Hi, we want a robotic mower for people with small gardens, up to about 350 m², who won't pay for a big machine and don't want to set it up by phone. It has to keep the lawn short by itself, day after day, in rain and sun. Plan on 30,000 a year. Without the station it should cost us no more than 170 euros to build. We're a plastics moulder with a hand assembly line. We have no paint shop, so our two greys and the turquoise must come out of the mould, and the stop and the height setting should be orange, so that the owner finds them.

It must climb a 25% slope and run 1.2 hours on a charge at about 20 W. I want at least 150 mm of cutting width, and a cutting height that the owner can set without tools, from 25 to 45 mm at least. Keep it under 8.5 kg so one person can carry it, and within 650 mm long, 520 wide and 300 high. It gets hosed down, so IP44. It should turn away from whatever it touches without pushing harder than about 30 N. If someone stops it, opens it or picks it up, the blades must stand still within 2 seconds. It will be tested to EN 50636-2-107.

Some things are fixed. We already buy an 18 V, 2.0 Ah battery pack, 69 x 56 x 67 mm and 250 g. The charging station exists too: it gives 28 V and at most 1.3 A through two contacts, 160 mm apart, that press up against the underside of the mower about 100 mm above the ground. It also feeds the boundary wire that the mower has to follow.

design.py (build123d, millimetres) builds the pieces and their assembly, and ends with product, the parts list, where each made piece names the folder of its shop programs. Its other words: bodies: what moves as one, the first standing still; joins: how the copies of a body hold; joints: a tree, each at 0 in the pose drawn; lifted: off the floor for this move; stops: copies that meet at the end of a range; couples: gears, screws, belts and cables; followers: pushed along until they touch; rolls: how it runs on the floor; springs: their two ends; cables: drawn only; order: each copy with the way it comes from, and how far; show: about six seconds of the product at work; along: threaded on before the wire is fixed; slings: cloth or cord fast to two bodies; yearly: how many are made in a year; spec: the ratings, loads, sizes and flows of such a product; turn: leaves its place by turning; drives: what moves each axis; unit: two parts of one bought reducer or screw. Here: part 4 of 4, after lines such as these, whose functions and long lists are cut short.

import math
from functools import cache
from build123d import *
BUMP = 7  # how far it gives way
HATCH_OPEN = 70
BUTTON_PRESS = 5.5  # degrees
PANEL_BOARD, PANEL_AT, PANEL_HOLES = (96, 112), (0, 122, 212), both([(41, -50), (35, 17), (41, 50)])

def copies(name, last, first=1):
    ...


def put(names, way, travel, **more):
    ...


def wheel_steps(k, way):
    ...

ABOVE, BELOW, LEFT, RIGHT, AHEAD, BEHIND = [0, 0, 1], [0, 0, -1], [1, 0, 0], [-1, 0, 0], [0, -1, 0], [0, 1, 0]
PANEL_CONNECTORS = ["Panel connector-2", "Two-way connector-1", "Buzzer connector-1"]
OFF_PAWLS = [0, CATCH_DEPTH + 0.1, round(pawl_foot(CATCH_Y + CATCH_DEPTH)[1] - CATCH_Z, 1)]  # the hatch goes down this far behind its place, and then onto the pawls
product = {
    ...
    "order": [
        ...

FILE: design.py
        {"group": "console", "steps": [
            {"put": ["Display cover-1"]}, put("Display window-1", ABOVE, 15), put("Grommet-1", ABOVE, 15), put("Keypad-1", BELOW, 50),
            {"group": "buzzer", "steps": [{"put": ["Buzzer-1"]}, put("Buzzer gasket-1", ABOVE, 5)]}, put("@buzzer", BELOW, 50), put(copies("Buzzer screw", 2), BELOW, 45),
            {"group": "panel board", "steps": [{"put": ["Panel board-1"]}, put("Display-1", ABOVE, 10), put(PANEL_CONNECTORS, BELOW, 10)]},
            put("@panel board", BELOW, 45), put(copies("Panel screw", len(PANEL_HOLES)), BELOW, 45), put(["Stop switch-1", "Stop lever-1"], ABOVE, 35), put(copies("Switch screw", 2), BEHIND, 80)]},
        put("Display seal-1", ABOVE, 65), put("@console", ABOVE, 65), put(copies("Display washer", 5), ABOVE, 60), put(copies("Display screw", 5), ABOVE, 60),
        put("Button spring-1", ABOVE, 30), put("Stop button-1", ABOVE, 55), put("Button pin-1", LEFT, 100), put("Push-on washer-1", RIGHT, 40),
        {"group": "hatch", "steps": [
            {"put": ["Hatch-1"]}, put("Hatch window-1", ABOVE, 10), put("Magnet-2", BELOW, 20), put("Magnet washer-2", BELOW, 20), put("Magnet screw-2", BELOW, 30), put("Hatch spring-1", BELOW, 30)]},
        {"put": ["@hatch"], "path": [OFF_PAWLS, [0, 0, 55]]}, put("Hinge pin-1", LEFT, 60), put("Hinge pin-2", RIGHT, 60),
        put(copies("Shell mount", 4), ABOVE, 20), *wheel_steps(1, LEFT), *wheel_steps(2, RIGHT),

        {"group": "body", "steps": [
            {"put": ["Shell-1"]}, put("Magnet-1", BELOW, 20), put("Magnet washer-1", BELOW, 20), put("Magnet screw-1", BELOW, 30),
            put("Top frame-1", ABOVE, 30), put("Trim ring-1", ABOVE, 40), put("Nose panel-1", ABOVE, 40),
            put(copies("Trim screw", 12), BELOW, 30), put("Lower body-1", BELOW, 30), put(copies("Body screw", 8), BELOW, 30)]},
        put("@body", ABOVE, 210), put(copies("Mount washer", 4), BELOW, 45), put(copies("Shell screw", 4), BELOW, 60),
        put("Blade guard-1", BELOW, 70), put(copies("Guard screw", 4), BELOW, 55), put("Cutting hub-1", BELOW, 25), put("Hub screw-1", BELOW, 20),
        {"group": "disc", "steps": [{"put": ["Cutting disc-1"]}, put(copies("Insert", 3), BELOW, 12)]},
        put("@disc", BELOW, 35), put(copies("Disc screw", 3), BELOW, 15), put(copies("Blade", 3), BELOW, 10), put(copies("Blade screw", 3), BELOW, 15),
        put("Battery pad-1", BELOW, 80), put("Battery-1", BELOW, 75), put("Battery seal-1", BELOW, 10), put("Battery cover-1", BELOW, 10), put(copies("Battery screw", 4), BELOW, 20),
    ],
    "show": [
        {"move": {"stop": BUTTON_PRESS}, "seconds": 0.4}, {"move": {"hatch": HATCH_OPEN}, "seconds": 0.7}, {"move": {"knob": 540}, "seconds": 1}, {"move": {"hatch": 0}, "seconds": 0.6},
        {"move": {"stop": 0}, "seconds": 0.2}, {"move": {"roll": 500, "disc": -3600}, "seconds": 1.6, "steady": True}, {"move": {"float.slide": BUMP, "disc": -4320}, "seconds": 0.3, "steady": True},
        {"move": {"roll": 250, "float.slide": 0, "swivel.turn": 180, "disc": -7200}, "seconds": 1.2, "steady": True},
    ],
    "spec": {"size": [590, 460, 260], "grams": 7400, "volts": 18, "watts": 20, "run_hours": 1.2, "ip": 44},
}
